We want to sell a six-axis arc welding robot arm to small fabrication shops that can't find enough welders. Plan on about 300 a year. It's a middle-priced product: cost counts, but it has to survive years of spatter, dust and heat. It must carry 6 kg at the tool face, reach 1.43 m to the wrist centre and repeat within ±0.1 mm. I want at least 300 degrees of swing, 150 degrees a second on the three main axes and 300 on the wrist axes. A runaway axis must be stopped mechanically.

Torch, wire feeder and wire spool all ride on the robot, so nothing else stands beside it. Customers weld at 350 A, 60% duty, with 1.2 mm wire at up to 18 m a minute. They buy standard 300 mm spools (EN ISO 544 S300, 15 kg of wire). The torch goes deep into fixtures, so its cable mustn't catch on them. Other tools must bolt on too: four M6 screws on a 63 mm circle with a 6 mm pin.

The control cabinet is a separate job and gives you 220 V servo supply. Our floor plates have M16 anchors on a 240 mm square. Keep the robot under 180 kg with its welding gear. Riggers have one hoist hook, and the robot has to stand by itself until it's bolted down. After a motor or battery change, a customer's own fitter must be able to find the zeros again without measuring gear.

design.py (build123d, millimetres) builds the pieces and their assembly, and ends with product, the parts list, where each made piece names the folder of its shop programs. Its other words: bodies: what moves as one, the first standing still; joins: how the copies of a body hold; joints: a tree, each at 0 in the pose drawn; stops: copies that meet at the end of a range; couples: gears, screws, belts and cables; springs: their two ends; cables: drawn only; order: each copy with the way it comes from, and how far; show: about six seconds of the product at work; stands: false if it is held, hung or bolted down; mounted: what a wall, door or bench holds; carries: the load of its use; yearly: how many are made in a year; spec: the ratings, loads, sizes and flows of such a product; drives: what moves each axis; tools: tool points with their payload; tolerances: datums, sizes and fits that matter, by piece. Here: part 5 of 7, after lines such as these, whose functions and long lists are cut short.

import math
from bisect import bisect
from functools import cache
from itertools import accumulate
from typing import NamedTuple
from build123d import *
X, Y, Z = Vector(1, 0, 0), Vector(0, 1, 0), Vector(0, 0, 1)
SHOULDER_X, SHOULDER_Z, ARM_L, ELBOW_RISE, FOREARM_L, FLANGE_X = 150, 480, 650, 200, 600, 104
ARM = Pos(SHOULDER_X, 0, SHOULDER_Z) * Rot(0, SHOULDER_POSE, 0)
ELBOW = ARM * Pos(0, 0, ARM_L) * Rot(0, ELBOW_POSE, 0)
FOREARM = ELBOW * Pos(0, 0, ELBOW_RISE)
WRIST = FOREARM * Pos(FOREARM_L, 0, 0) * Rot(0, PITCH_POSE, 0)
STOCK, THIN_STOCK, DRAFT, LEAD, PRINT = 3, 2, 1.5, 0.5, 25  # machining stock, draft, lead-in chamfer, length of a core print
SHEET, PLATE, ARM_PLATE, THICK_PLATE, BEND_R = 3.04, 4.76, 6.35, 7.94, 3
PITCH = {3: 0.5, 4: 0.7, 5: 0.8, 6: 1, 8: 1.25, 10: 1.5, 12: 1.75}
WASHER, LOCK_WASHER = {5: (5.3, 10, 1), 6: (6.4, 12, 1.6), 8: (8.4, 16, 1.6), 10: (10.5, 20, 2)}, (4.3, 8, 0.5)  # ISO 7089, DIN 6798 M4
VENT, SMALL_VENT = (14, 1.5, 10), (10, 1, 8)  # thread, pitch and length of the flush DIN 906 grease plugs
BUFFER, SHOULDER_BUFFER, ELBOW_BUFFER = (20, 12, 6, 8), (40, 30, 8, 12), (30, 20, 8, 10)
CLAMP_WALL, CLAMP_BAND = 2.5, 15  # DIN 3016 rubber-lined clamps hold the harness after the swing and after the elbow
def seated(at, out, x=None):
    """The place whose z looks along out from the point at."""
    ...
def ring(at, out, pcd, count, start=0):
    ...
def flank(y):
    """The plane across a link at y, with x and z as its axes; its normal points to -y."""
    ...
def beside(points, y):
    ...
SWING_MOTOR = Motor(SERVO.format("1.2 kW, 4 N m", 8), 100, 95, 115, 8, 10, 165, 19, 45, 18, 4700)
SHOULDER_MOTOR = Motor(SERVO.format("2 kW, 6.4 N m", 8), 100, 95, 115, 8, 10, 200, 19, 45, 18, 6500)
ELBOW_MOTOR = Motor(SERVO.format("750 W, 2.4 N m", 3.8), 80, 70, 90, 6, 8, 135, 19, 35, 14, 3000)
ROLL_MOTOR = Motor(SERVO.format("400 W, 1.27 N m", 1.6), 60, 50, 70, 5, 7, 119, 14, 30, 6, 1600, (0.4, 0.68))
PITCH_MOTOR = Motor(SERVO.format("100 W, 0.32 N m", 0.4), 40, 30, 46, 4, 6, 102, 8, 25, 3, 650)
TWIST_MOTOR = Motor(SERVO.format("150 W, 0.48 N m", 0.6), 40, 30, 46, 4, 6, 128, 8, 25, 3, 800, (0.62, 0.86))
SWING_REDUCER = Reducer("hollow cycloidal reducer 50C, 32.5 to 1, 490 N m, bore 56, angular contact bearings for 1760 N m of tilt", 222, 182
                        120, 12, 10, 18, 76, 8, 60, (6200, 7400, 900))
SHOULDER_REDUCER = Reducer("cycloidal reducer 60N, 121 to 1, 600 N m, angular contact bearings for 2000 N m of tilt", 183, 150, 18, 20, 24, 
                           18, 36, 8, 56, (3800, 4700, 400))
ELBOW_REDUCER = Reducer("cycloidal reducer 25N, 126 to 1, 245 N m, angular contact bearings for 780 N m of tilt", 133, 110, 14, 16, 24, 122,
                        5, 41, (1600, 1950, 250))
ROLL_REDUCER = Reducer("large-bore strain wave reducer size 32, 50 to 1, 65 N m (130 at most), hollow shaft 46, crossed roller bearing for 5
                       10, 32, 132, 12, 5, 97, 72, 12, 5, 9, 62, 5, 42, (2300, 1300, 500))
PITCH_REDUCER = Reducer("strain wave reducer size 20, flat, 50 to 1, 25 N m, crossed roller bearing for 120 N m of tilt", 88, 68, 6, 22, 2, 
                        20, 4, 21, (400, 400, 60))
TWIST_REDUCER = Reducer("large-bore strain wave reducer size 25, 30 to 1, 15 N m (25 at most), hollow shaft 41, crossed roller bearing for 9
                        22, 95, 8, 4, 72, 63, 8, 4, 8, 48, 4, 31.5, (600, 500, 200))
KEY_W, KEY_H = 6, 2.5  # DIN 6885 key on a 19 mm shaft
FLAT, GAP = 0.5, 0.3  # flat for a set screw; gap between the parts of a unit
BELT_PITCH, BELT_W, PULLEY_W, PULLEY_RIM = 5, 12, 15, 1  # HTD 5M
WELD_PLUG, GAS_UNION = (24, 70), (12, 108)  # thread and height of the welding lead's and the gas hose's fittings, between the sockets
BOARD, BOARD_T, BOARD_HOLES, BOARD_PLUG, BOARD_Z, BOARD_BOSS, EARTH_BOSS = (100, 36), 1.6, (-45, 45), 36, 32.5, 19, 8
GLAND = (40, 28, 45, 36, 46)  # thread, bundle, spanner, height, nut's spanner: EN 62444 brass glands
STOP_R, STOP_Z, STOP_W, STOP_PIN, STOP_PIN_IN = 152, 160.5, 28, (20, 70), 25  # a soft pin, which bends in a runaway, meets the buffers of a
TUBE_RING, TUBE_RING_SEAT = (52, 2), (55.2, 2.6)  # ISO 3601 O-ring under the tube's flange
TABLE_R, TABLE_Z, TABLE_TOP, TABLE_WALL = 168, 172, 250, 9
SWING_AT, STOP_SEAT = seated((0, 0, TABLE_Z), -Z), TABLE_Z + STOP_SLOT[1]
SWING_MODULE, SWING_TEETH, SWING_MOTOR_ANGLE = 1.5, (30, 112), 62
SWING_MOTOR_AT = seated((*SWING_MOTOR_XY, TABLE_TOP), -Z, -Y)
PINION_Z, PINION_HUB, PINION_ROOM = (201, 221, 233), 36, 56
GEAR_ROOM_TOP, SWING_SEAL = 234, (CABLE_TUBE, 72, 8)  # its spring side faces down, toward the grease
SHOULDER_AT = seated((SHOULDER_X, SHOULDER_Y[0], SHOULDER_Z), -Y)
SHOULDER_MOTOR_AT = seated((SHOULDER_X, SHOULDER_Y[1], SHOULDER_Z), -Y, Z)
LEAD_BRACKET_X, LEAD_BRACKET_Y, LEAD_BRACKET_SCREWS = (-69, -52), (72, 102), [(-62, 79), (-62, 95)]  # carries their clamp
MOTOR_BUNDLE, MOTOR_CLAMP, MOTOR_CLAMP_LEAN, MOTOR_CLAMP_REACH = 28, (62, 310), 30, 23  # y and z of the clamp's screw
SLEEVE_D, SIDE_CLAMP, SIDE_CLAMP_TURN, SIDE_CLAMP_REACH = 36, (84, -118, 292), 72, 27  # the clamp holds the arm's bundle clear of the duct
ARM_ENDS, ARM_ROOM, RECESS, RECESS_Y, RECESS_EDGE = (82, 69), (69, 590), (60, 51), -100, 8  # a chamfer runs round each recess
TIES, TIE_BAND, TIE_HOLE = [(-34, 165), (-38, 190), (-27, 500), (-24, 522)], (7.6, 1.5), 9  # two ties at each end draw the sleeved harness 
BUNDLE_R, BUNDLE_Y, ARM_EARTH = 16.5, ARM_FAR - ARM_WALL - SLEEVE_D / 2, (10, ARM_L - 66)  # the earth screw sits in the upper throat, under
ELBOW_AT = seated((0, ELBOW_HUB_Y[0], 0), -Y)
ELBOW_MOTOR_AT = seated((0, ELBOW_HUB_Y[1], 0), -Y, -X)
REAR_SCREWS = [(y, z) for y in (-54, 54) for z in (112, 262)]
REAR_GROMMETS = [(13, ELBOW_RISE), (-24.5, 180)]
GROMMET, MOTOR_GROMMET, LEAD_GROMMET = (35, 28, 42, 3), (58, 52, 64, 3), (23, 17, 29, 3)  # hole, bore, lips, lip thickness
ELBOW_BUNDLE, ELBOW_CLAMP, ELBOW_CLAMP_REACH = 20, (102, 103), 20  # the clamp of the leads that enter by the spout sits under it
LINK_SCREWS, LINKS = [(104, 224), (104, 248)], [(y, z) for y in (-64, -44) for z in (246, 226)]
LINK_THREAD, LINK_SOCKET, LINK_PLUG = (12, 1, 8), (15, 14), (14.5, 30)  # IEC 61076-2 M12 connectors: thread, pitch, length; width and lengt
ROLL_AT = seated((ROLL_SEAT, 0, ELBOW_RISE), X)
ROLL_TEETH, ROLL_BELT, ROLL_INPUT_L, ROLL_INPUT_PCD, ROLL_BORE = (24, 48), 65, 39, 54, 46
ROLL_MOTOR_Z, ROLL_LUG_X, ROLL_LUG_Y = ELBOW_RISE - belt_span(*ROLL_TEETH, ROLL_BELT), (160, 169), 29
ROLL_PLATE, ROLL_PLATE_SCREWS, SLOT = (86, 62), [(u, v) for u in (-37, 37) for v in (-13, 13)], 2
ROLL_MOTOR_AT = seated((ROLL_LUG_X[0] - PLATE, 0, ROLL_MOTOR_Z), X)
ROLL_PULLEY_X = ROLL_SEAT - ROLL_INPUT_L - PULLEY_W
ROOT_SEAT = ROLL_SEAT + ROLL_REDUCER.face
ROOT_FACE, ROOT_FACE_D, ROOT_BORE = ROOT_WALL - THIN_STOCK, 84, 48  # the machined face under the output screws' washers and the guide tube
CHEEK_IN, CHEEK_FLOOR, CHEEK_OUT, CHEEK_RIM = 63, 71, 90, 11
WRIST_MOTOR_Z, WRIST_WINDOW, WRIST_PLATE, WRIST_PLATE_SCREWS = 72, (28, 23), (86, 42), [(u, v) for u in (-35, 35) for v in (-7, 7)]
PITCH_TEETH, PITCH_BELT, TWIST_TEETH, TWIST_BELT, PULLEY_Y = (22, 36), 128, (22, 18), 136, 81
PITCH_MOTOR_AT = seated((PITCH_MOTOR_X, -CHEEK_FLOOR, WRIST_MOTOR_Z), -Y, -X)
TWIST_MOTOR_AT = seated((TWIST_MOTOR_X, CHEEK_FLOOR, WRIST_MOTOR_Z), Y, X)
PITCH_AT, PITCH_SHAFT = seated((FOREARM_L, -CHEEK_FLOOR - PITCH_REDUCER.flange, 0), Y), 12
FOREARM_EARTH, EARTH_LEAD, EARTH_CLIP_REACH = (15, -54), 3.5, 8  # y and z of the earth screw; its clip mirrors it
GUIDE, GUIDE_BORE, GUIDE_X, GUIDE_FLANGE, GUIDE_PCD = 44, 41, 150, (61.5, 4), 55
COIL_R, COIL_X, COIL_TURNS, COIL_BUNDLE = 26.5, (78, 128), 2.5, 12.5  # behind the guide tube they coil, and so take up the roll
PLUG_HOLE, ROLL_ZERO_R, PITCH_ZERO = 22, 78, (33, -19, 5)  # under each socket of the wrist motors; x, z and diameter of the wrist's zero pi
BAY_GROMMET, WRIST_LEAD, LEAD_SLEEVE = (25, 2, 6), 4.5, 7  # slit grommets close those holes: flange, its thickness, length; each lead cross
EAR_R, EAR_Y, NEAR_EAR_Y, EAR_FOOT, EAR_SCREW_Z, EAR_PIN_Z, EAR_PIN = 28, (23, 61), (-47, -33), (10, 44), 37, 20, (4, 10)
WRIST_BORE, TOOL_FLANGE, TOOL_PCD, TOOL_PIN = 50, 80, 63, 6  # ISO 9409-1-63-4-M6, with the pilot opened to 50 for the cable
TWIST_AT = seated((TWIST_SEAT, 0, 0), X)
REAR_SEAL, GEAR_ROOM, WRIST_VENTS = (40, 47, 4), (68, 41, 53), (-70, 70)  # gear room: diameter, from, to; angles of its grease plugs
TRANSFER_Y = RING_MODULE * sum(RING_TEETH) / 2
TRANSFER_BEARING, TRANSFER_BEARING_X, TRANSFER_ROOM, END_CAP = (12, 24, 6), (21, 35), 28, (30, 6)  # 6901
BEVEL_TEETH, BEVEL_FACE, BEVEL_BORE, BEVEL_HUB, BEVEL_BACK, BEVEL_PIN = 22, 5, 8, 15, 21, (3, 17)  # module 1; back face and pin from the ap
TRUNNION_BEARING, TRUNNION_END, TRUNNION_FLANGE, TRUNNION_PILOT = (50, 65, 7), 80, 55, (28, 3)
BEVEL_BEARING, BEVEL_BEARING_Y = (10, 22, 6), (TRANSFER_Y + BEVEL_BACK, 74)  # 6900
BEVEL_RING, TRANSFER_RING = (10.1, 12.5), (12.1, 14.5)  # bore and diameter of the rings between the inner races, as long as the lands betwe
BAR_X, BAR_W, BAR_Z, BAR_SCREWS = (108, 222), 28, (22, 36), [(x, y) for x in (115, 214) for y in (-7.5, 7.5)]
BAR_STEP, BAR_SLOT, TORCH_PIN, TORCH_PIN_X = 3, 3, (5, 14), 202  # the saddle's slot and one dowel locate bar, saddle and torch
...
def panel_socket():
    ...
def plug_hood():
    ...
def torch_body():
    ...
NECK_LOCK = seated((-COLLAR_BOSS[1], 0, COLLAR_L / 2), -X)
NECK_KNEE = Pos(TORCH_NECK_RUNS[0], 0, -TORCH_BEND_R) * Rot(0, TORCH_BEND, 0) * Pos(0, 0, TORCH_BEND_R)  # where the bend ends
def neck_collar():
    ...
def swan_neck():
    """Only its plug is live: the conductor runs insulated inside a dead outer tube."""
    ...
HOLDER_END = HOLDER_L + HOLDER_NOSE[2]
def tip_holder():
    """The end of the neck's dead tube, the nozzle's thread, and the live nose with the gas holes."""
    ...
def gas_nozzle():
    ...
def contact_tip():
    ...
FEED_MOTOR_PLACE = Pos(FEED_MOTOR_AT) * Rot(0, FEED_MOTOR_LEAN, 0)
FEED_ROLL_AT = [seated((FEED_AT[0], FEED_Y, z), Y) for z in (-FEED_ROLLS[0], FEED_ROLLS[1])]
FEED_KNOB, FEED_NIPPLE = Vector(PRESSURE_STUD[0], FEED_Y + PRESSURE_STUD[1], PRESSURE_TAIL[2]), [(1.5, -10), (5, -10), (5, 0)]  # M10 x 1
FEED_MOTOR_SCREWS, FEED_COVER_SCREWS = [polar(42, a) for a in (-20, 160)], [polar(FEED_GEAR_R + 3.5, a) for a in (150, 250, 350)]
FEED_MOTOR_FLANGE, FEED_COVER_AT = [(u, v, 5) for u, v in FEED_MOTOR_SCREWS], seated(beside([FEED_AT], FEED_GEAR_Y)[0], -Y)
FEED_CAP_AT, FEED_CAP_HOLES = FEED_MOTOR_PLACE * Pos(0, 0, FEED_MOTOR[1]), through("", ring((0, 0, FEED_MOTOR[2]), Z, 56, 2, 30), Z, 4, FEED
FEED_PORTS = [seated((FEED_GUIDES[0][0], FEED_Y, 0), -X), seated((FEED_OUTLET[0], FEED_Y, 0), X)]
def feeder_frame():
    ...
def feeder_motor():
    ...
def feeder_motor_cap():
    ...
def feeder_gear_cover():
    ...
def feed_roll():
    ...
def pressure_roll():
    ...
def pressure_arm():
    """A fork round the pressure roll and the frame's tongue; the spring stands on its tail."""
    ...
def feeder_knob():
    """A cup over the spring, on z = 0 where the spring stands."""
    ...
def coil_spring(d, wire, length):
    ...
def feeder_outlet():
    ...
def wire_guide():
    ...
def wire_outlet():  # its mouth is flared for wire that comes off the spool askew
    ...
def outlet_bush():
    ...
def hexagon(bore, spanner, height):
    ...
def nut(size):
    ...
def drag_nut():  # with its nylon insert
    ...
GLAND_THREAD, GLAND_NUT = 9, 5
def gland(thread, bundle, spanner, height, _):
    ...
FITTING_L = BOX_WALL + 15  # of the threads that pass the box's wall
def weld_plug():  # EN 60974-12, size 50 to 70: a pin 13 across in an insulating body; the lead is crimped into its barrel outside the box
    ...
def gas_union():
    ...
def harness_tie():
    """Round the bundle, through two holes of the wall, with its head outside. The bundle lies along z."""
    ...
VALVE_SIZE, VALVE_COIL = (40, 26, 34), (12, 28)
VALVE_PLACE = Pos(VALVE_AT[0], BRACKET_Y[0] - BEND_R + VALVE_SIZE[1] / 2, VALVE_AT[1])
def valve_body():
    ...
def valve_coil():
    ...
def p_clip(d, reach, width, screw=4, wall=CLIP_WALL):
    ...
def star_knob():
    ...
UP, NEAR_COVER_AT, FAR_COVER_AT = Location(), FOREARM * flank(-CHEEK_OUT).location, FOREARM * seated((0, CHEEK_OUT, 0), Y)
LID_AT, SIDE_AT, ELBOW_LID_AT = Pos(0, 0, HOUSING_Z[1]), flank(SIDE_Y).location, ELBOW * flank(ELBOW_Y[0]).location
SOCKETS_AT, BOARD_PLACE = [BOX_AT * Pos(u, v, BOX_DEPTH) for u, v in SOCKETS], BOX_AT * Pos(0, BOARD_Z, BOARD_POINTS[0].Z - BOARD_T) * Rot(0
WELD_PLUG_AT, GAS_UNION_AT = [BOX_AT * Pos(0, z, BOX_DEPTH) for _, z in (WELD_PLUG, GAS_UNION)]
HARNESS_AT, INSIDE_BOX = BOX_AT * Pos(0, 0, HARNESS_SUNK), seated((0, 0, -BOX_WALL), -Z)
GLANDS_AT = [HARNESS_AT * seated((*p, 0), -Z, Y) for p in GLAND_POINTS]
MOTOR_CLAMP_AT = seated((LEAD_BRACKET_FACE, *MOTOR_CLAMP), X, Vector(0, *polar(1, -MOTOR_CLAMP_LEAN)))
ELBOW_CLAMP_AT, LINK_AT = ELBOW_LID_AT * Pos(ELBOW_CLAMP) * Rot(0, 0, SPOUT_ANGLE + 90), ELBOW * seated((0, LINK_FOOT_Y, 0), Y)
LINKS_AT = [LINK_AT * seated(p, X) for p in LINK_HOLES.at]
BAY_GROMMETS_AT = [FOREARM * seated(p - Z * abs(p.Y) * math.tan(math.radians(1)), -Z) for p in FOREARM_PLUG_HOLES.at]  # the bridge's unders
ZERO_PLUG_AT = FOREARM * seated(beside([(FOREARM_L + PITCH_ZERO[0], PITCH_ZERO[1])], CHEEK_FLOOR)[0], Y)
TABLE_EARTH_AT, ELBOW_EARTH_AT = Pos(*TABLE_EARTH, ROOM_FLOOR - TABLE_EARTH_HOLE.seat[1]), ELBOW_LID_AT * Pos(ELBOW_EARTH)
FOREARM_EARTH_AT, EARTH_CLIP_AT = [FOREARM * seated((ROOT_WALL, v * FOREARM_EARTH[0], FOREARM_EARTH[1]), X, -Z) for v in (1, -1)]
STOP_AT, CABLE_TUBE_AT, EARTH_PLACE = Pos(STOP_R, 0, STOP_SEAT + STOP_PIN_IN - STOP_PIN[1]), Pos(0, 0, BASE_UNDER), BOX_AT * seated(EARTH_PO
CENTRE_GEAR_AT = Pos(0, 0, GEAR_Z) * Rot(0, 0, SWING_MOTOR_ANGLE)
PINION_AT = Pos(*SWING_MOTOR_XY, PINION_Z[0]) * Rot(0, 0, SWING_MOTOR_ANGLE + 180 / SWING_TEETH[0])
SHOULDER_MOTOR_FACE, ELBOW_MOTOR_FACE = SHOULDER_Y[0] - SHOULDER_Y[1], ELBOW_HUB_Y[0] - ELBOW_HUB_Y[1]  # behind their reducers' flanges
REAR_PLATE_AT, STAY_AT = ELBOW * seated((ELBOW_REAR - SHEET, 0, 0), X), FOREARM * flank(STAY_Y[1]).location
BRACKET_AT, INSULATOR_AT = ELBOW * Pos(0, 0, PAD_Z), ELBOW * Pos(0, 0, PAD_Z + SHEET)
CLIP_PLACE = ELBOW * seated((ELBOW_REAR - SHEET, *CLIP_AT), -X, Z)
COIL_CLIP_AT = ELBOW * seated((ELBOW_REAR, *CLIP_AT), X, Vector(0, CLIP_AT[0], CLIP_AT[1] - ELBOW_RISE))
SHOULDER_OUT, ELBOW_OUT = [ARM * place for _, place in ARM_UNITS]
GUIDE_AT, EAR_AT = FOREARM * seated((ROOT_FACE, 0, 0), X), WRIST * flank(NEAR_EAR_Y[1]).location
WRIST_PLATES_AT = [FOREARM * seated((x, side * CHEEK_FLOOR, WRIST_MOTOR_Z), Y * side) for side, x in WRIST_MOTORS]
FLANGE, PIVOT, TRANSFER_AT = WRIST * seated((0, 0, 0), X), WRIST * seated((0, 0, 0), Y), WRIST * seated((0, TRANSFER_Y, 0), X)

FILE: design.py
PITCH_OUT, TWIST_OUT, SHIELD_AT = PIVOT * Pos(0, 0, PITCH_AT.position.Y), WRIST * TWIST_AT, GUIDE_AT * Pos(0, 0, GUIDE_FLANGE[1])
BEVEL_AT = PIVOT * Pos(0, 0, TRANSFER_Y) * Rot(0, 0, 180 + 180 / BEVEL_TEETH)
BAR_AT, SADDLE_AT = WRIST * Pos(0, 0, BAR_Z[0]), FLANGE * Pos(0, 0, CLAMP_X[0])
CLAMP_CAP_AT, NECK_AT = SADDLE_AT * Rot(0, 0, 180), WRIST * Pos(TORCH_X[1] - TORCH_NECK_IN, 0, 0)
COLLAR_AT, TORCH_PIN_AT = FLANGE * Pos(0, 0, TORCH_X[1]), WRIST * Pos(TORCH_PIN_X, 0, TORCH_SHANK / 2 - 3)
HOLDER_AT = NECK_AT * NECK_KNEE * seated((TORCH_NECK_RUNS[1] - HOLDER_LAP, 0, 0), X)
POST_FOOT_AT, TRAY_AT, SPOOL_ARM_AT = STAND * LID_AT, STAND * flank(-POST / 2).location, STAND * seated((0, POST / 2, 0), Y, -X)
SPOOL = SPOOL_ARM_AT * Pos(*SPOOL_UV, ARM_PLATE)
TAB_WAY = (Vector(ARM_END[1]) - Vector(ARM_END[0])).normalized().cross(Z)
OUTLET_AT = SPOOL_ARM_AT * seated((Vector(ARM_END[0]) + Vector(ARM_END[1])) / 2 + TAB_WAY * (SPOOL_ARM.radius + ARM_PLATE) + Z * (ARM_PLATE + SPOOL_ARM.radius + OUTLET[1]), TAB_WAY, Z)
OUTLET_BACK = OUTLET_AT * seated((0, 0, -ARM_PLATE), -Z)
SPRING_Z = HUB_Z + SPOOL_HUB_ROOM[1] + SPRING_SEAT[2]
DRAG_NUT_Z = SPRING_Z + DRAG_SPRING[2] + NUT_WASHER[2]


class BeltDrive(NamedTuple):
    """The places of a belt drive's large pulley and of its motor, and the teeth of its pulleys and belt."""
    large: Location
    motor: Location
    teeth: tuple
    count: int

    @property
    def reach(self):
        return (self.motor.inverse() * self.large).position.Z

    @property
    def plane(self):
        centre = (self.motor * Pos(0, 0, self.reach)).position
        return Plane(centre, x_dir=self.large.position - centre, z_dir=Plane(self.large).z_dir)

    @property
    def shift(self):
        turn = self.plane.to_local_coords(self.plane.origin + Plane(self.large).x_dir)
        return (self.count * BELT_PITCH / 2 + math.atan2(turn.Y, turn.X) * pitch_radius(self.teeth[1])) % BELT_PITCH

    @property
    def small(self):
        return self.plane.location * Rot(0, 0, math.degrees(self.shift / pitch_radius(self.teeth[0])))

    @property
    def rotor(self):
        return self.small * Pos(0, 0, -self.reach)

    def belt(self):
        return self.plane.location * Pos(0, 0, (PULLEY_W - BELT_W) / 2) * timing_belt(self.teeth, self.count, self.shift)


ROLL = BeltDrive(ELBOW * seated((ROLL_PULLEY_X, 0, ELBOW_RISE), X), ELBOW * ROLL_MOTOR_AT, ROLL_TEETH, ROLL_BELT)
ROLL_CASE_AT = ROLL.motor * Rot(0, 0, 90)  # its sockets face the elbow cover
BEND = BeltDrive(FOREARM * seated((FOREARM_L, -PULLEY_Y, 0), -Y, -X), FOREARM * PITCH_MOTOR_AT, PITCH_TEETH, PITCH_BELT)
TWIST = BeltDrive(BEVEL_AT * Pos(0, 0, PULLEY_Y - TRANSFER_Y), FOREARM * TWIST_MOTOR_AT, TWIST_TEETH, TWIST_BELT)


def on_flat(wheel, shaft, length):
    """A pulley's set screw, its tip on the shaft's flat."""
    return [wheel * seated((shaft / 2 - FLAT + length, 0, PULLEY_W / 2), X)]


def heads(holes, frame=UP):
    return [frame * seated(p - holes.out * (holes.seat[1] if holes.seat else 0), holes.out) for p in holes.at]


def washed(places, size):
    return [place * Pos(0, 0, WASHER[size][2]) for place in places]


def over(points, z, frame):
    return [frame * Pos(u, v, z) for u, v in points]


def case_heads(unit, place):
    return [place * Pos(p) for p in unit.holes(UP, unit.flange)]


def motor_heads(motor, place):
    return [place * seated(p, -Z) for p in motor.holes(UP, -motor.flange)]


OUTPUT_SEATS = [[ARM * seated(Vector(p.X, RECESS_Y, p.Z), -Y) for p in holes.at] for holes in ARM_HOLES]
VENTS_AT = [*heads(SWING_VENT[1]), *heads(SHOULDER_VENT_HOLES[1]), *heads(ELBOW_VENT_HOLES[1], ELBOW)]
WRIST_VENTS_AT = [heads(thread, WRIST)[0] for _, thread in WRIST_VENT_HOLES]
BUFFERS_AT = [*(heads(hole)[0] for hole in SWING_BUFFERS), *heads(ELBOW_BUFFERS[1], ELBOW)]
SHOULDER_BUFFERS_AT, ELBOW_BUFFER_AT = [heads(hole)[0] for hole in SHOULDER_BUFFERS], heads(ELBOW_BUFFERS[0], ELBOW)[0]
ROOT_SEATS = [FOREARM * seated(p + X * (ROOT_FACE - ROOT_SEAT), X) for p in ROOT_HOLES.at]
ARM_EARTH_AT, DRIVING_PIN_AT = heads(ARM_EARTH_HOLE, ARM)[0], heads(HUB_HOLE, SPOOL * Pos(0, 0, HUB_Z))[0]


class Screws(NamedTuple):
    """Screws of one use: the body that they are on, thread, length, and the places of their heads."""
    body: str
    size: int
    length: int
    places: list
    standard: str = "ISO4762"


SCREWS = {
    "Box screw": Screws("base", 5, 40, heads(BOX_HOLES, BOX_AT)),
    "Harness plate screw": Screws("base", 5, 12, [HARNESS_AT * seated((*p, 0), -Z) for p in HARNESS_SCREWS]),
    "Socket screw": Screws("base", 4, 10, [BOX_AT * Pos(p + Z * SOCKET_FLANGE) for p in SOCKET_POINTS]),
    "Board screw": Screws("base", 3, 6, [BOARD_PLACE * seated((u, 0, 0), -Z) for u in BOARD_HOLES]),
    "Battery lid screw": Screws("base", 4, 8, over(HATCH_SCREWS, BOX_DEPTH + SHEET, BOX_AT)),
    "Earth screw": Screws("base", 4, 6, [EARTH_PLACE * Pos(0, 0, LOCK_WASHER[2])]),
    "Cable tube screw": Screws("base", 5, 12, heads(CABLE_TUBE_HOLES, CABLE_TUBE_AT)),
    "Swing output screw": Screws("base", 10, 35, heads(SWING_OUTPUT_HOLES)),
    "Swing case screw": Screws("turntable", 10, 35, case_heads(SWING_REDUCER, SWING_AT)),
    "Centre gear screw": Screws("centre gear", 5, 20, heads(CENTRE_GEAR_HOLES, CENTRE_GEAR_AT)),
    "Pinion set screw": Screws("swing rotor", 5, 6, [PINION_AT * seated((SWING_MOTOR.shaft / 2 + KEY_H + 6, 0, SWING_PINION_HOLE.at[0].Z), X)], "ISO4026"),
    "Swing motor screw": Screws("turntable", 8, 20, motor_heads(SWING_MOTOR, SWING_MOTOR_AT)),
    "Turntable earth screw": Screws("turntable", 4, 6, [TABLE_EARTH_AT * Pos(0, 0, LOCK_WASHER[2])]),
    "Top cover screw": Screws("turntable", 5, 20, heads(LID_HOLES, LID_AT)),
    "Lead bracket screw": Screws("turntable", 5, 10, over(LEAD_BRACKET_SCREWS, SHEET, LID_AT)),
    "Motor clamp screw": Screws("turntable", 5, 8, [MOTOR_CLAMP_AT * Pos(0, 0, 2 * CLIP_WALL)]),
    "Side clamp screw": Screws("turntable", 6, 12, [SIDE_CLAMP_AT * Pos(0, 0, 2 * CLIP_WALL)]),
    "Side cover screw": Screws("turntable", 5, 16, heads(SIDE_HOLES, SIDE_AT)),
    "Shoulder case screw": Screws("turntable", 8, 30, case_heads(SHOULDER_REDUCER, SHOULDER_AT)),
    "Shoulder motor screw": Screws("turntable", 8, 20, motor_heads(SHOULDER_MOTOR, SHOULDER_MOTOR_AT)),
    "Shoulder output screw": Screws("lower arm", 10, 50, washed(OUTPUT_SEATS[0], 10)),
    "Elbow output screw": Screws("lower arm", 8, 45, washed(OUTPUT_SEATS[1], 8)),
    "Arm earth screw": Screws("lower arm", 4, 6, [ARM_EARTH_AT * Pos(0, 0, LOCK_WASHER[2])]),
    "Elbow case screw": Screws("elbow", 6, 25, case_heads(ELBOW_REDUCER, ELBOW * ELBOW_AT)),
    "Elbow motor screw": Screws("elbow", 6, 20, motor_heads(ELBOW_MOTOR, ELBOW * ELBOW_MOTOR_AT)),
    "Elbow earth screw": Screws("elbow", 4, 6, [ELBOW_EARTH_AT * Pos(0, 0, LOCK_WASHER[2])]),
    "Elbow clamp screw": Screws("elbow", 5, 12, [ELBOW_CLAMP_AT * Pos(0, 0, 2 * CLIP_WALL)]),
    "Connector bracket screw": Screws("elbow", 4, 12, [LINK_AT * seated((x, -z, 0), -Z) for x, z in LINK_SCREWS]),
    "Elbow cover screw": Screws("elbow", 4, 12, heads(ELBOW_LID_HOLES, ELBOW_LID_AT)),
    "Rear plate screw": Screws("elbow", 5, 10, [REAR_PLATE_AT * seated((*p, 0), -Z) for p in REAR_SCREWS]),
    "Roll case screw": Screws("elbow", 5, 20, case_heads(ROLL_REDUCER, ELBOW * ROLL_AT)),
    "Roll motor screw": Screws("elbow", 5, 12, motor_heads(ROLL_MOTOR, ROLL.motor)),
    "Roll plate screw": Screws("elbow", 4, 12, [ROLL.motor * seated((*p, 0), -Z) for p in ROLL_PLATE_SCREWS]),
    "Roll motor set screw": Screws("roll rotor", 4, 8, on_flat(ROLL.small, ROLL_MOTOR.shaft, 8), "ISO4026"),
    "Roll pulley screw": Screws("roll input", 4, 20, [ROLL.large * seated(p, -Z) for p in ring((0, 0, 0), Z, ROLL_INPUT_PCD, 6)]),
    "Roll output screw": Screws("forearm", 5, 25, washed(ROOT_SEATS, 5)),
    "Forearm earth screw": Screws("forearm", 4, 8, [FOREARM_EARTH_AT * Pos(0, 0, LOCK_WASHER[2])]),

    "Earth clip screw": Screws("forearm", 4, 10, [EARTH_CLIP_AT * Pos(0, 0, 2 * CLIP_WALL)]),
    "Guide tube screw": Screws("forearm", 3, 16, heads(GUIDE_HOLES, SHIELD_AT)),
    "Pitch case screw": Screws("forearm", 4, 12, [FOREARM * seated(p, -Y) for p in PITCH_REDUCER.holes(PITCH_AT)]),
    "Pitch motor screw": Screws("forearm", 4, 10, motor_heads(PITCH_MOTOR, BEND.motor)),
    "Twist motor screw": Screws("forearm", 4, 10, motor_heads(TWIST_MOTOR, TWIST.motor)),
    "Pitch plate screw": Screws("forearm", 4, 12, over(WRIST_PLATE_SCREWS, PLATE, WRIST_PLATES_AT[0])),
    "Twist plate screw": Screws("forearm", 4, 12, over(WRIST_PLATE_SCREWS, PLATE, WRIST_PLATES_AT[1])),
    "Pitch motor set screw": Screws("pitch rotor", 4, 10, on_flat(BEND.small, PITCH_MOTOR.shaft, 10), "ISO4026"),
    "Twist motor set screw": Screws("twist rotor", 4, 10, on_flat(TWIST.small, TWIST_MOTOR.shaft, 10), "ISO4026"),
    "Pitch pulley set screw": Screws("pitch input", 4, 10, on_flat(BEND.large, PITCH_SHAFT, 10), "ISO4026"),
    "Twist pulley set screw": Screws("bevel shaft", 4, 6, on_flat(TWIST.large, BEVEL_BEARING[0], 6), "ISO4026"),
    "Near cheek screw": Screws("forearm", 4, 10, heads(cheek_cover_holes(1), NEAR_COVER_AT)),
    "Far cheek screw": Screws("forearm", 4, 10, heads(cheek_cover_holes(-1), FAR_COVER_AT)),
    "Pitch output screw": Screws("wrist", 4, 20, heads(NEAR_EAR_HOLES, EAR_AT)),
    "Ear screw": Screws("wrist", 5, 20, heads(NEAR_EAR_FOOT_HOLES, EAR_AT)),
    "Trunnion screw": Screws("wrist", 4, 20, heads(TRUNNION_HOLES, PIVOT)),
    "Spacer set screw": Screws("wrist", 4, 12, [WRIST * seated((*tuple(SPACER_HOLE.at[0])[:2], -SPACER_R[0] - 12), -Z)], "ISO4026"),
    "Twist case screw": Screws("wrist", 4, 16, case_heads(TWIST_REDUCER, TWIST_OUT)),
    "Bearing cap screw": Screws("wrist", 3, 8, heads(CAP_HOLES, FLANGE)),
    "Ring gear screw": Screws("ring gear", 3, 12, heads(RING_GEAR_HOLES, FLANGE)),
    "Twist output screw": Screws("flange", 4, 12, heads(TWIST_OUTPUT_HOLES, FLANGE)),
    "Mount screw": Screws("flange", 6, 20, heads(MOUNT_HOLES, FLANGE)),
    "Bar screw": Screws("flange", 5, 16, heads(BAR_HOLES, BAR_AT)),
    "Clamp screw": Screws("flange", 5, 35, heads(CLAMP_CAP_HOLES, CLAMP_CAP_AT)),
    "Neck lock screw": Screws("flange", 6, 8, [COLLAR_AT * NECK_LOCK * Pos(0, 0, TORCH_NECK / 2 - FLAT + 8 - COLLAR_BOSS[1])], "ISO4026"),
    "Bracket screw": Screws("elbow", 6, 25, washed(heads(INSULATOR_HOLES, INSULATOR_AT), 6)),
    "Feeder screw": Screws("elbow", 6, 16, washed(heads(FEED_HOLES, INSULATOR_AT), 6)),
    "Feeder motor screw": Screws("elbow", 4, 10, over(FEED_MOTOR_SCREWS, 4, FOREARM * FEED_MOTOR_PLACE)),
    "Gear cover screw": Screws("elbow", 4, 10, over(FEED_COVER_SCREWS, 4, FOREARM * FEED_COVER_AT)),
    "Motor cap screw": Screws("elbow", 4, 12, heads(FEED_CAP_HOLES, FOREARM * FEED_CAP_AT)),
    "Stay screw": Screws("elbow", 5, 40, heads(STAY_HOLE, STAY_AT)),
    "Stay plate screw": Screws("elbow", 5, 16, over(STAY_SCREWS, SHEET, REAR_PLATE_AT)),
    "Valve screw": Screws("elbow", 4, 10, [ELBOW * seated(p, -Y) for p in beside(VALVE_SCREWS, WEB_Y)]),
    "Clip screw": Screws("elbow", 4, 16, [CLIP_PLACE * Pos(0, 0, 2 * CLIP_WALL)]),
    "Post foot screw": Screws("turntable", 6, 20, over(POST_SCREWS, THICK_PLATE, POST_FOOT_AT)),
    "Post screw": Screws("turntable", 6, 45, over([(0, z) for z in POST_BOLTS], SHEET, TRAY_AT)),
    "Spindle screw": Screws("turntable", 6, 16, [SPOOL_ARM_AT * seated((*p, 0), -Z) for p in SPOOL_SCREWS]),
    "Spool driving screw": Screws("spool hub", 5, 16, [DRIVING_PIN_AT * Pos(0, 0, DRIVING_PIN[2])])}


def screws(name):
    _, size, length, places, standard = SCREWS[name]
    return [place * (cap_screw if standard == "ISO4762" else set_screw)(size, length) for place in places]


if __name__ == "__main__":
    spool_cover, wrist_motor_plate, bevel, plug = make_spool_cover(), make_wrist_motor_plate(), bevel_gear(), grease_plug()
    socket, hood, rubber_grommet, stop_buffer, bush = panel_socket(), plug_hood(), grommet(*GROMMET), buffer(*BUFFER), outlet_bush()
    cable_gland, gland_nut, shoulder_buffer = gland(*GLAND), hexagon(GLAND[0], GLAND[4], GLAND_NUT), buffer(*SHOULDER_BUFFER)
    tie, lead_socket, lead_plug, bay_grommet = harness_tie(), link_socket(), link_plug(), push_in(PLUG_HOLE, WRIST_LEAD, *BAY_GROMMET)
    transfer_rings, bevel_rings = [[race(*sizes, outer) for outer in (False, True)] for sizes in (TRANSFER_BEARING, BEVEL_BEARING)]
    assembly = Compound(children=[
        UP * make_base(),  # Base-1
        BOX_AT * make_connector_box(),  # Connector box-1
        *[place * socket for place in SOCKETS_AT],  # Socket
        *[place * Pos(0, 0, SOCKET_H) * hood for place in SOCKETS_AT],  # Plug
        BOARD_PLACE * make_battery_board(),  # Battery board-1
        BOX_AT * Pos(0, 0, BOX_DEPTH) * make_battery_lid(),  # Battery lid-1
        WELD_PLUG_AT * weld_plug(),  # Welding plug-1
        WELD_PLUG_AT * INSIDE_BOX * nut(WELD_PLUG[0]),  # Welding plug nut-1
        GAS_UNION_AT * gas_union(),  # Gas union-1
        GAS_UNION_AT * INSIDE_BOX * nut(GAS_UNION[0]),  # Gas union nut-1
        *[place * washer(*LOCK_WASHER) for place in (EARTH_PLACE, TABLE_EARTH_AT, ELBOW_EARTH_AT, FOREARM_EARTH_AT, ARM_EARTH_AT)],  # Earth lock washer
        HARNESS_AT * make_harness_plate(),  # Harness plate-1
        GLANDS_AT[0] * cable_gland,  # Arm cable gland-1
        GLANDS_AT[0] * seated((0, 0, -SHEET), -Z) * gland_nut,  # Arm gland nut-1
        GLANDS_AT[1] * cable_gland,  # Turntable cable gland-1
        GLANDS_AT[1] * seated((0, 0, -SHEET), -Z) * gland_nut,  # Turntable gland nut-1
        HARNESS_AT * Pos(0, WELD_PLUG[1]) * grommet(*LEAD_GROMMET),  # Lead grommet-1
        STOP_AT * pin(*STOP_PIN),  # Stop pin-1
        *[place * stop_buffer for place in BUFFERS_AT],  # Buffer
        *[place * shoulder_buffer for place in SHOULDER_BUFFERS_AT],  # Shoulder buffer
        ELBOW_BUFFER_AT * buffer(*ELBOW_BUFFER),  # Elbow buffer-1
        *[place * taper_plug(*VENT) for place in VENTS_AT],  # Outlet plug
        CABLE_TUBE_AT * Pos(0, 0, TUBE_RING_SEAT[1] / 2) * Torus(sum(TUBE_RING) / 2, TUBE_RING[1] / 2),  # Cable tube ring-1
        CABLE_TUBE_AT * make_cable_tube(),  # Cable tube-1
        SWING_AT * reducer_output(SWING_REDUCER),  # Swing reducer output-1
        SWING_AT * dowel(SWING_REDUCER),  # Swing dowel-1
        SWING_AT * reducer_case(SWING_REDUCER),  # Swing reducer case-1
        SWING_AT * Rot(0, 0, -SWING_MOTOR_ANGLE) * hollow_input(SWING_REDUCER),  # Swing reducer input-1
        CENTRE_GEAR_AT * make_centre_gear(),  # Centre gear-1
        UP * make_turntable(),  # Turntable-1
        seated((0, 0, GEAR_ROOM_TOP + SWING_SEAL[2]), -Z) * lip_seal(*SWING_SEAL),  # Swing seal-1
        Pos(0, 0, GEAR_ROOM_TOP + SWING_SEAL[2]) * make_mouth_bush(),  # Mouth bush-1
        SWING_MOTOR_AT * motor_case(SWING_MOTOR),  # Swing motor-1
        PINION_AT * seated((0, 0, TABLE_TOP - PINION_Z[0]), -Z) * motor_rotor(SWING_MOTOR),  # Swing rotor-1
        PINION_AT * make_swing_pinion(),  # Swing pinion-1
        LID_AT * make_top_cover(),  # Top cover-1
        SIDE_AT * make_side_cover(),  # Side cover-1
        LID_AT * make_lead_bracket(),  # Lead bracket-1
        MOTOR_CLAMP_AT * p_clip(MOTOR_BUNDLE, MOTOR_CLAMP_REACH, CLAMP_BAND, 5, CLAMP_WALL),  # Motor lead clamp-1
        SIDE_CLAMP_AT * p_clip(SLEEVE_D, SIDE_CLAMP_REACH, CLAMP_BAND, 6, CLAMP_WALL),  # Side harness clamp-1
        SHOULDER_AT * reducer_case(SHOULDER_REDUCER),  # Shoulder reducer case-1
        SHOULDER_OUT * reducer_output(SHOULDER_REDUCER),  # Shoulder reducer output-1
        SHOULDER_OUT * dowel(SHOULDER_REDUCER),  # Shoulder dowel-1
        SHOULDER_MOTOR_AT * Pos(0, 0, -SHOULDER_MOTOR_FACE) * input_gear(SHOULDER_REDUCER, SHOULDER_MOTOR, SHOULDER_MOTOR_FACE),  # Shoulder reducer input-1
        SHOULDER_MOTOR_AT * motor_case(SHOULDER_MOTOR),  # Shoulder motor-1
        SHOULDER_MOTOR_AT * motor_rotor(SHOULDER_MOTOR),  # Shoulder rotor-1
        ARM * make_lower_arm(),  # Lower arm-1
        *[place * plug for place in [ARM * seated(p, -Y) for p in GREASE_POINTS] + heads(SWING_FILLER)],  # Grease plug
        *[ARM * Pos(x, BUNDLE_Y, z) * tie for x, z in TIES],  # Harness tie
        *[place * washer(*WASHER[10]) for place in OUTPUT_SEATS[0]],  # Shoulder washer
        *[place * washer(*WASHER[8]) for place in OUTPUT_SEATS[1]],  # Elbow washer
        ELBOW_OUT * reducer_output(ELBOW_REDUCER),  # Elbow reducer output-1
        ELBOW_OUT * dowel(ELBOW_REDUCER),  # Elbow dowel-1
        ELBOW * ELBOW_AT * reducer_case(ELBOW_REDUCER),  # Elbow reducer case-1
        ELBOW * ELBOW_MOTOR_AT * Pos(0, 0, -ELBOW_MOTOR_FACE) * input_gear(ELBOW_REDUCER, ELBOW_MOTOR, ELBOW_MOTOR_FACE),  # Elbow reducer input-1
        ELBOW * ELBOW_MOTOR_AT * motor_case(ELBOW_MOTOR),  # Elbow motor-1
        ELBOW * ELBOW_MOTOR_AT * motor_rotor(ELBOW_MOTOR),  # Elbow rotor-1
        ELBOW * make_elbow_housing(),  # Elbow housing-1
        ELBOW_LID_AT * make_elbow_cover(),  # Elbow cover-1
        ELBOW_CLAMP_AT * p_clip(ELBOW_BUNDLE, ELBOW_CLAMP_REACH, 12, 5, CLAMP_WALL),  # Elbow harness clamp-1
        LINK_AT * make_connector_bracket(),  # Connector bracket-1
        *[place * lead_socket for place in LINKS_AT],  # Wrist lead socket
        *[place * Pos(0, 0, LINK_SOCKET[1]) * lead_plug for place in LINKS_AT],  # Wrist lead plug
        REAR_PLATE_AT * make_elbow_rear_plate(),  # Elbow rear plate-1
        *[place * rubber_grommet for place in over(REAR_GROMMETS, 0, REAR_PLATE_AT)],  # Grommet
        REAR_PLATE_AT * Pos(0, ROLL_MOTOR_Z) * grommet(*MOTOR_GROMMET),  # Motor grommet-1
        ROLL.motor * make_roll_motor_plate(),  # Roll motor plate-1
        ROLL_CASE_AT * motor_case(ROLL_MOTOR),  # Roll motor-1
        ROLL.rotor * motor_rotor(ROLL_MOTOR),  # Roll rotor-1
        ROLL.small * pulley(ROLL_TEETH[0], ROLL_MOTOR.shaft),  # Roll motor pulley-1
        ROLL.belt(),  # Roll belt-1
        ROLL.large * roll_pulley(),  # Roll pulley-1
        ELBOW * ROLL_AT * hollow_input(ROLL_REDUCER),  # Roll reducer input-1
        ELBOW * ROLL_AT * reducer_case(ROLL_REDUCER),  # Roll reducer case-1
        ELBOW * ROLL_AT * reducer_output(ROLL_REDUCER),  # Roll reducer output-1
        ELBOW * ROLL_AT * dowel(ROLL_REDUCER),  # Roll dowel-1
        FOREARM * make_forearm(),  # Forearm-1
        *[place * washer(*WASHER[5]) for place in ROOT_SEATS],  # Roll washer
        *[place * bay_grommet for place in BAY_GROMMETS_AT],  # Bay grommet
        ZERO_PLUG_AT * push_in(PITCH_ZERO[2], 0, 8, 1.5, 5),  # Zero hole plug-1
        GUIDE_AT * make_guide_tube(),  # Guide tube-1
        SHIELD_AT * make_shield_tube(),  # Shield tube-1
        NEAR_COVER_AT * make_near_cheek_cover(),  # Near cheek cover-1
        FAR_COVER_AT * make_far_cheek_cover(),  # Far cheek cover-1
        *[place * wrist_motor_plate for place in WRIST_PLATES_AT],  # Wrist motor plate
        BEND.motor * motor_case(PITCH_MOTOR),  # Pitch motor-1
        BEND.rotor * motor_rotor(PITCH_MOTOR),  # Pitch rotor-1
        BEND.small * pulley(PITCH_TEETH[0], PITCH_MOTOR.shaft),  # Wrist motor pulley-1
        BEND.belt(),  # Pitch belt-1
        BEND.large * pulley(PITCH_TEETH[1], PITCH_SHAFT),  # Pitch pulley-1
        FOREARM * PITCH_AT * Rot(0, 0, 180) * pitch_input(),  # Pitch reducer input-1
        FOREARM * PITCH_AT * reducer_case(PITCH_REDUCER),  # Pitch reducer case-1
        PITCH_OUT * reducer_output(PITCH_REDUCER),  # Pitch reducer output-1
        PITCH_OUT * dowel(PITCH_REDUCER),  # Pitch dowel-1
        TWIST.motor * motor_case(TWIST_MOTOR),  # Twist motor-1
        TWIST.rotor * motor_rotor(TWIST_MOTOR),  # Twist rotor-1
        TWIST.small * pulley(TWIST_TEETH[0], TWIST_MOTOR.shaft),  # Wrist motor pulley-2
        TWIST.belt(),  # Twist belt-1
        TWIST.large * pulley(TWIST_TEETH[1], BEVEL_BEARING[0], PULLEY_Y - TRUNNION_END),  # Twist pulley-1
        WRIST * make_wrist_housing(),  # Wrist housing-1
        EAR_AT * make_wrist_ear(),  # Wrist ear-1
        *[WRIST * seated(p - X * EAR_PIN[1] / 2, X) * pin(*EAR_PIN) for p in EAR_PINS],  # Ear pin
        PIVOT * make_trunnion(),  # Trunnion-1
        PIVOT * Pos(0, 0, CHEEK_IN) * race(*TRUNNION_BEARING, False),  # Trunnion bearing inner ring-1
        PIVOT * Pos(0, 0, CHEEK_IN) * race(*TRUNNION_BEARING, True),  # Trunnion bearing outer ring-1
        BEVEL_AT * make_bevel_shaft(),  # Bevel shaft-1
        *[PIVOT * Pos(0, 0, y) * bevel_rings[0] for y in BEVEL_BEARING_Y],  # Bevel bearing inner ring
        *[PIVOT * Pos(0, 0, y) * bevel_rings[1] for y in BEVEL_BEARING_Y],  # Bevel bearing outer ring
        PIVOT * Pos(0, 0, TRUNNION_LAND[0]) * washer(*BEVEL_RING, TRUNNION_LAND[1] - TRUNNION_LAND[0]),  # Bevel spacer ring-1
        *[place * bevel for place in (BEVEL_AT, TRANSFER_AT)],  # Mitre gear
        *[place * seated((1 - BEVEL_HUB / 2 - LEAD, 0, BEVEL_PIN[1]), X) * pin(BEVEL_PIN[0], BEVEL_HUB - 1) for place in (BEVEL_AT, TRANSFER_AT)],  # Gear pin
        TRANSFER_AT * make_transfer_shaft(),  # Transfer shaft-1
        *[TRANSFER_AT * Pos(0, 0, x) * transfer_rings[0] for x in TRANSFER_BEARING_X],  # Transfer bearing inner ring
        *[TRANSFER_AT * Pos(0, 0, x) * transfer_rings[1] for x in TRANSFER_BEARING_X],  # Transfer bearing outer ring
        TRANSFER_AT * make_bearing_spacer(),  # Bearing spacer-1
        TRANSFER_AT * Pos(0, 0, SPACER_LAND[0]) * washer(*TRANSFER_RING, SPACER_LAND[1] - SPACER_LAND[0]),  # Transfer spacer ring-1
        TRANSFER_AT * Pos(0, 0, EAR_END) * pin(*END_CAP),  # End cap seal-1
        FLANGE * Pos(0, 0, GEAR_ROOM[1] - REAR_SEAL[2]) * lip_seal(*REAR_SEAL),  # Rear seal-1
        *[place * taper_plug(*SMALL_VENT) for place in WRIST_VENTS_AT],  # Wrist plug
        TWIST_OUT * hollow_input(TWIST_REDUCER),  # Twist reducer input-1
        TWIST_OUT * reducer_case(TWIST_REDUCER),  # Twist reducer case-1
        TWIST_OUT * reducer_output(TWIST_REDUCER),  # Twist reducer output-1
        TWIST_OUT * dowel(TWIST_REDUCER),  # Twist dowel-1
        FLANGE * make_ring_gear(),  # Ring gear-1
        FLANGE * make_tool_flange(),  # Tool flange-1
        FLANGE * make_bearing_cap(),  # Bearing cap-1

        FLANGE * Pos(0, -TOOL_PCD / 2, FLANGE_X - TOOL_PIN) * pin(TOOL_PIN, 2 * TOOL_PIN),  # Tool pin-1
        FLANGE * make_cable_bush(),  # Cable bush-1
        FLANGE * make_torch_mount(),  # Torch mount-1
        BAR_AT * make_torch_bar(),  # Torch bar-1
        SADDLE_AT * make_torch_saddle(),  # Torch saddle-1
        CLAMP_CAP_AT * make_torch_clamp_cap(),  # Torch clamp cap-1
        FLANGE * torch_body(),  # Torch body-1
        TORCH_PIN_AT * pin(*TORCH_PIN),  # Torch pin-1
        COLLAR_AT * neck_collar(),  # Neck collar-1
        NECK_AT * swan_neck(),  # Swan neck-1
        HOLDER_AT * tip_holder(),  # Tip holder-1
        HOLDER_AT * Pos(0, 0, HOLDER_END) * contact_tip(),  # Contact tip-1
        HOLDER_AT * Pos(0, 0, HOLDER_L) * gas_nozzle(),  # Gas nozzle-1
        BRACKET_AT * make_feeder_bracket(),  # Feeder bracket-1
        EARTH_CLIP_AT * p_clip(EARTH_LEAD, EARTH_CLIP_REACH, 8),  # Earth lead clip-1
        CLIP_PLACE * p_clip(WELD_LEAD, CLIP_REACH[0], 12),  # Cable clip-1
        COIL_CLIP_AT * p_clip(COIL_BUNDLE, CLIP_REACH[1], 10),  # Coil clip-1
        COIL_CLIP_AT * Pos(0, 0, 2 * CLIP_WALL) * nut(4),  # Clip nut-1
        INSULATOR_AT * make_feeder_insulator(),  # Feeder insulator-1
        *[place * washer(*WASHER[6]) for place in heads(INSULATOR_HOLES, INSULATOR_AT)],  # Bracket washer
        *[place * washer(*WASHER[6]) for place in heads(FEED_HOLES, INSULATOR_AT)],  # Feeder washer
        STAY_AT * make_feeder_stay(),  # Feeder stay-1
        FOREARM * feeder_frame(),  # Feeder frame-1
        FOREARM * FEED_MOTOR_PLACE * feeder_motor(),  # Feeder motor-1
        FOREARM * FEED_CAP_AT * feeder_motor_cap(),  # Feeder motor cap-1
        FOREARM * FEED_COVER_AT * feeder_gear_cover(),  # Feeder gear cover-1
        FOREARM * FEED_ROLL_AT[0] * feed_roll(),  # Feed roll-1
        FOREARM * FEED_ROLL_AT[1] * pressure_roll(),  # Pressure roll-1
        FOREARM * pressure_arm(),  # Pressure arm-1
        FOREARM * Pos(FEED_KNOB) * coil_spring(*PRESSURE_SPRING),  # Pressure spring-1
        FOREARM * Pos(FEED_KNOB) * feeder_knob(),  # Pressure knob-1
        FOREARM * FEED_PORTS[1] * feeder_outlet(),  # Feeder outlet-1
        FOREARM * FEED_PORTS[0] * wire_guide(),  # Feeder inlet-1
        ELBOW * VALVE_PLACE * valve_body(),  # Gas valve-1
        ELBOW * VALVE_PLACE * Pos(0, 0, VALVE_SIZE[2] / 2) * valve_coil(),  # Gas valve coil-1
        POST_FOOT_AT * make_post_foot(),  # Post foot-1
        STAND * Pos(0, 0, POST_FOOT_TOP) * make_spool_post(),  # Spool post-1
        *[place * washer(*POST_SLEEVE) for place in over([(0, z) for z in POST_BOLTS], -POST_SLEEVE[2], TRAY_AT)],  # Post sleeve
        TRAY_AT * make_spool_tray(),  # Spool tray-1
        SPOOL_ARM_AT * make_spool_arm(),  # Spool arm-1
        *[place * bush for place in (OUTLET_AT, OUTLET_BACK)],  # Outlet bush
        OUTLET_AT * Pos(0, 0, OUTLET_BUSH[4]) * wire_outlet(),  # Wire outlet-1
        OUTLET_BACK * Pos(0, 0, OUTLET_BUSH[4]) * nut(OUTLET[0]),  # Outlet nut-1
        *[place * spool_cover for place in (SPOOL, SPOOL * Rot(0, 0, 2 * WIRE_WINDOW_ANGLE) * seated((0, 0, SPOOL_CASE_H), -Z))],  # Spool cover
        *[place * washer(*COVER_SPACER) for place in over(SPOOL_SCREWS, ARM_PLATE, SPOOL_ARM_AT)],  # Cover spacer
        SPOOL * make_spool_spindle(),  # Spool spindle-1
        SPOOL * Pos(0, 0, DRAG_Z) * washer(SPINDLE + 0.5, *DRAG_WASHER),  # Drag washer-1
        SPOOL * Pos(0, 0, HUB_Z) * make_spool_hub(),  # Spool hub-1
        DRIVING_PIN_AT * washer(*DRIVING_PIN),  # Driving sleeve-1
        SPOOL * Pos(0, 0, HUB_Z + HUB_SHOULDER) * make_hub_nut(),  # Hub nut-1
        SPOOL * Pos(0, 0, SPRING_Z - SPRING_SEAT[2]) * washer(*SPRING_SEAT),  # Spring seat-1
        SPOOL * Pos(0, 0, SPRING_Z) * coil_spring(*DRAG_SPRING),  # Drag spring-1
        SPOOL * Pos(0, 0, DRAG_NUT_Z - NUT_WASHER[2]) * washer(*NUT_WASHER),  # Drag nut washer-1
        SPOOL * Pos(0, 0, DRAG_NUT_Z) * drag_nut(),  # Drag nut-1
        SPOOL * Pos(0, 0, SPOOL_CASE_H) * star_knob(),  # Cover knob-1
        *screws("Box screw"),  # Box screw
        *screws("Harness plate screw"),  # Harness plate screw
        *screws("Socket screw"),  # Socket screw
        *screws("Board screw"),  # Board screw
        *screws("Battery lid screw"),  # Battery lid screw
        *screws("Earth screw"),  # Earth screw
        *screws("Cable tube screw"),  # Cable tube screw
        *screws("Swing output screw"),  # Swing output screw
        *screws("Swing case screw"),  # Swing case screw
        *screws("Centre gear screw"),  # Centre gear screw
        *screws("Pinion set screw"),  # Pinion set screw
        *screws("Swing motor screw"),  # Swing motor screw
        *screws("Turntable earth screw"),  # Turntable earth screw
        *screws("Lead bracket screw"),  # Lead bracket screw
        *screws("Motor clamp screw"),  # Motor clamp screw
        *screws("Side clamp screw"),  # Side clamp screw
        *screws("Top cover screw"),  # Top cover screw
        *screws("Side cover screw"),  # Side cover screw
        *screws("Shoulder case screw"),  # Shoulder case screw
        *screws("Shoulder motor screw"),  # Shoulder motor screw
        *screws("Shoulder output screw"),  # Shoulder output screw
        *screws("Elbow output screw"),  # Elbow output screw
        *screws("Elbow case screw"),  # Elbow case screw
        *screws("Elbow motor screw"),  # Elbow motor screw
        *screws("Elbow earth screw"),  # Elbow earth screw
        *screws("Arm earth screw"),  # Arm earth screw
        *screws("Elbow clamp screw"),  # Elbow clamp screw
        *screws("Connector bracket screw"),  # Connector bracket screw
        *screws("Elbow cover screw"),  # Elbow cover screw
        *screws("Rear plate screw"),  # Rear plate screw
        *screws("Roll case screw"),  # Roll case screw
        *screws("Roll motor screw"),  # Roll motor screw
        *screws("Roll plate screw"),  # Roll plate screw
        *screws("Roll motor set screw"),  # Roll motor set screw
        *screws("Roll pulley screw"),  # Roll pulley screw
        *screws("Roll output screw"),  # Roll output screw
        *screws("Forearm earth screw"),  # Forearm earth screw
        *screws("Earth clip screw"),  # Earth clip screw
        *screws("Guide tube screw"),  # Guide tube screw
        *screws("Pitch case screw"),  # Pitch case screw
        *screws("Pitch motor screw"),  # Pitch motor screw
        *screws("Twist motor screw"),  # Twist motor screw
        *screws("Pitch plate screw"),  # Pitch plate screw
        *screws("Twist plate screw"),  # Twist plate screw
        *screws("Pitch motor set screw"),  # Pitch motor set screw
        *screws("Twist motor set screw"),  # Twist motor set screw
        *screws("Pitch pulley set screw"),  # Pitch pulley set screw
        *screws("Twist pulley set screw"),  # Twist pulley set screw
        *screws("Near cheek screw"),  # Near cheek screw
        *screws("Far cheek screw"),  # Far cheek screw
        *screws("Pitch output screw"),  # Pitch output screw
        *screws("Ear screw"),  # Ear screw
        *screws("Trunnion screw"),  # Trunnion screw
        *screws("Spacer set screw"),  # Spacer set screw
        *screws("Twist case screw"),  # Twist case screw
        *screws("Bearing cap screw"),  # Bearing cap screw
        *screws("Ring gear screw"),  # Ring gear screw
        *screws("Twist output screw"),  # Twist output screw
        *screws("Mount screw"),  # Mount screw
        *screws("Bar screw"),  # Bar screw
        *screws("Clamp screw"),  # Clamp screw
        *screws("Neck lock screw"),  # Neck lock screw
        *screws("Bracket screw"),  # Bracket screw
        *screws("Feeder screw"),  # Feeder screw
        *screws("Feeder motor screw"),  # Feeder motor screw
        *screws("Gear cover screw"),  # Gear cover screw
        *screws("Motor cap screw"),  # Motor cap screw
        *screws("Stay screw"),  # Stay screw
        *screws("Stay plate screw"),  # Stay plate screw
        *screws("Valve screw"),  # Valve screw
        *screws("Clip screw"),  # Clip screw
        *screws("Post foot screw"),  # Post foot screw
        *screws("Post screw"),  # Post screw
        *screws("Spindle screw"),  # Spindle screw
        *screws("Spool driving screw"),  # Spool driving screw
    ])


# ================================================================ The product
BLUE, BLACK, IRON, ALU, DULL = "#1f7fe0 paint", "black paint", "cast iron", "aluminium A356", "blackened steel"


def xyz(frame, point=(0, 0, 0)):
    return [round(v, 3) for v in (frame * Pos(Vector(point))).position]


def way(frame, direction=Z):
    return [round(v, 6) for v in (frame * Pos(Vector(direction).normalized())).position - frame.position]


def made(body, material, finish=None, count=1, **more):
    return body, count, {"material": material, "finish": finish or material, **more}


def bought(body, name, finish=None, grams=None, count=1, **more):
    return body, count, {"bought": name, **({"finish": finish} if finish else {}), **({"grams": grams} if grams else {}), **more}


def threads(points, along, d, depth, male=False, pitch=None):
    return [{"male": male, "d": d, "pitch": pitch or PITCH[d], "from": xyz(UP, p), "to": xyz(UP, Vector(p) + along * depth)} for p in points]


def motor_pieces(axis, motor, body):
    return {f"{axis} motor": bought(body, motor.name, BLACK, round(0.8 * motor.grams)),
            f"{axis} rotor": bought(f"{axis.lower()} rotor", motor.name, "steel", round(0.2 * motor.grams))}


def reducer_pieces(axis, unit, case, output, drive):
    start, _, pcd, size, depth = INPUT_THREADS.get(unit, [0] * 5)
    return {f"{axis} reducer case": bought(case, unit.name, DULL, unit.grams[0]),
            f"{axis} reducer output": bought(output, unit.name, "steel", unit.grams[1], threads=threads(unit.out_holes(UP), -Z, unit.out_screw, unit.out_thread)),
            f"{axis} reducer input": bought(drive, unit.name, "steel", unit.grams[2],
                                            **({"threads": threads(ring((0, 0, start), Z, pcd, 6), Z, size, depth)} if pcd else {})),
            f"{axis} dowel": bought(output, f"ISO2338 {unit.pin}x{2 * unit.pin}")}


def bearing_pieces(use, name, inner, outer, grams, count=1):
    return {f"{use} bearing inner ring": bought(inner, name, "steel", grams, count), f"{use} bearing outer ring": bought(outer, name, "steel", grams, count)}


def pulley_piece(body, teeth, bore, grams, count=1):
    return bought(body, f"timing pulley HTD 5M, {teeth} teeth, 12 wide, bore {bore}", "aluminium", grams, count,
                  threads=threads([(bore / 2, 0, PULLEY_W / 2)], X, 4, pitch_radius(teeth) - bore / 2 - 2.8))


def belt_piece(body, count):
    return bought(body, f"timing belt HTD {count * BELT_PITCH}-5M-{BELT_W}", "black rubber", round(count / 4), material="rubber CR")


def seal_piece(body, sizes, grams):
    return bought(body, "shaft seal DIN 3760 {} x {} x {}".format(*sizes), "black rubber", grams, material="rubber NBR")


def plug_piece(bodies, plug, grams):
    d, pitch, length = plug
    return bought(bodies, f"taper screw plug DIN906 M{d}x{pitch}, steel, hexagon socket {d // 2}", BLUE, grams, len(bodies), material="mild steel S235",
                  threads=[{**t, "taper": "1:16"} for t in threads([(0, 0, 0)], -Z, d, length, True, pitch)])


def grommet_piece(body, sizes, grams, count=1):
    return bought(body, f"rubber grommet {sizes[1]} x {sizes[0]} x 3", "black rubber", grams, count, material="rubber EPDM")


def buffer_piece(body, sizes, grams, count=1):
    return bought(body, "polyurethane buffer {} x {}, 95 Shore A, with M{} stud".format(*sizes), "#1f7fe0 plastic", grams, count, threads=threads([(0, 0, 0)], -Z, *sizes[2:], True))


def clamp_piece(body, d, grams):
    return bought(body, f"P-clip, cable clamp DIN 3016 for {d} mm, steel, rubber lined", "black plastic", grams)


def spacer_piece(body, sizes, land, grams):
    return bought(body, "precision spacer ring {} x {} x {:g}, hardened and ground".format(*sizes, land[1] - land[0]), "steel", grams)


def gland_pieces(use, sizes, grams):
    name = f"brass cable gland M{sizes[0]} x 1.5 with multi-hole seal and locknut"
    return {f"{use} cable gland": bought("base", name, "steel", grams, threads=threads([(0, 0, 0)], -Z, sizes[0], GLAND_THREAD, True, 1.5)),
            f"{use} gland nut": bought("base", name, "steel", grams // 8, threads=threads([(0, 0, 0)], Z, sizes[0], GLAND_NUT, pitch=1.5))}


def screw_piece(name, s):
    """Screws are locked in their threads, but for those of covers, on lock washers and in or beside plastics."""
    dry = any(word in name.lower() for word in ("cover", "cheek", "lid", "box", "socket", "board", "earth", "stay", "spindle", "spool", "cap screw",
                                                "guide", "neck", "clip"))
    return bought(s.body, f"{s.standard} M{s.size}x{s.length}" + ("" if dry else " with thread lock"), BLUE if s.body == "lower arm" or "cheek" in name else DULL,
                  count=len(s.places))


FEEDER, VALVE = "wire feed worm gear motor 24 V 65 W, suppressed, with encoder, two rolls and pressure arm, 1.5 to 20 m/min", "gas solenoid valve 24 V 7 W"
TORCH = "robot MIG torch body, 350 A, air cooled, insulated, with collision sensor, keyed neck socket and endless rotary cable joint"
NECK = "robot torch neck, 350 A, 30 degrees, keyed, with an insulated conductor in a dead outer tube"
LINK = "circular connector M12, keyed, 630 V 8 A for motor and brake, screened for the encoder"
CONNECTOR, NIPPLE_THREAD = "rectangular connector size 10B with three insert modules, contacts of 4 to 40 A, keyed", threads([(0, 0, 0)], -Z, 10, 10, True, 1)
PIECES = {  # the body or bodies that carry it, how many, and what it is
    "Base": made("base", IRON, BLUE), "Connector box": made("base", ALU, BLUE), "Battery board": made("base", "FR4", "green plastic"),
    "Cable tube": made("base", "steel C45", DULL),
    "Harness plate": made("base", "mild steel S235", "zinc steel"), "Battery lid": made("base", "mild steel S235", BLUE), **gland_pieces("Arm", GLAND, 170),
    **gland_pieces("Turntable", GLAND, 170),
    "Welding plug": bought("base", "welding cable panel plug 50-70, 400 A, insulated, with crimp barrel", "brass", 160,
                           threads=threads([(0, 0, 0)], -Z, WELD_PLUG[0], FITTING_L, True, 1.5)), "Welding plug nut": bought("base", f"ISO4035 M{WELD_PLUG[0]}x1.5"),
    "Gas union": bought("base", "bulkhead hose union M12 for 6 mm hose", "brass", 35, threads=threads([(0, 0, 0)], -Z, GAS_UNION[0], FITTING_L, True)),
    "Gas union nut": bought("base", f"ISO4035 M{GAS_UNION[0]}"),
    "Socket": bought("base", CONNECTOR + ", panel housing", "grey paint", 180, 2), "Plug": bought("base", CONNECTOR + ", hood", "grey paint", 220, 2),
    "Lead grommet": grommet_piece("base", LEAD_GROMMET, 4), "Cable tube ring": bought("base", "ORING {}x{}".format(*TUBE_RING)),
    "Stop pin": bought("turntable", "ISO2338 {}x{}".format(*STOP_PIN)), "Outlet plug": plug_piece(["base", "turntable", "elbow"], VENT, 9),
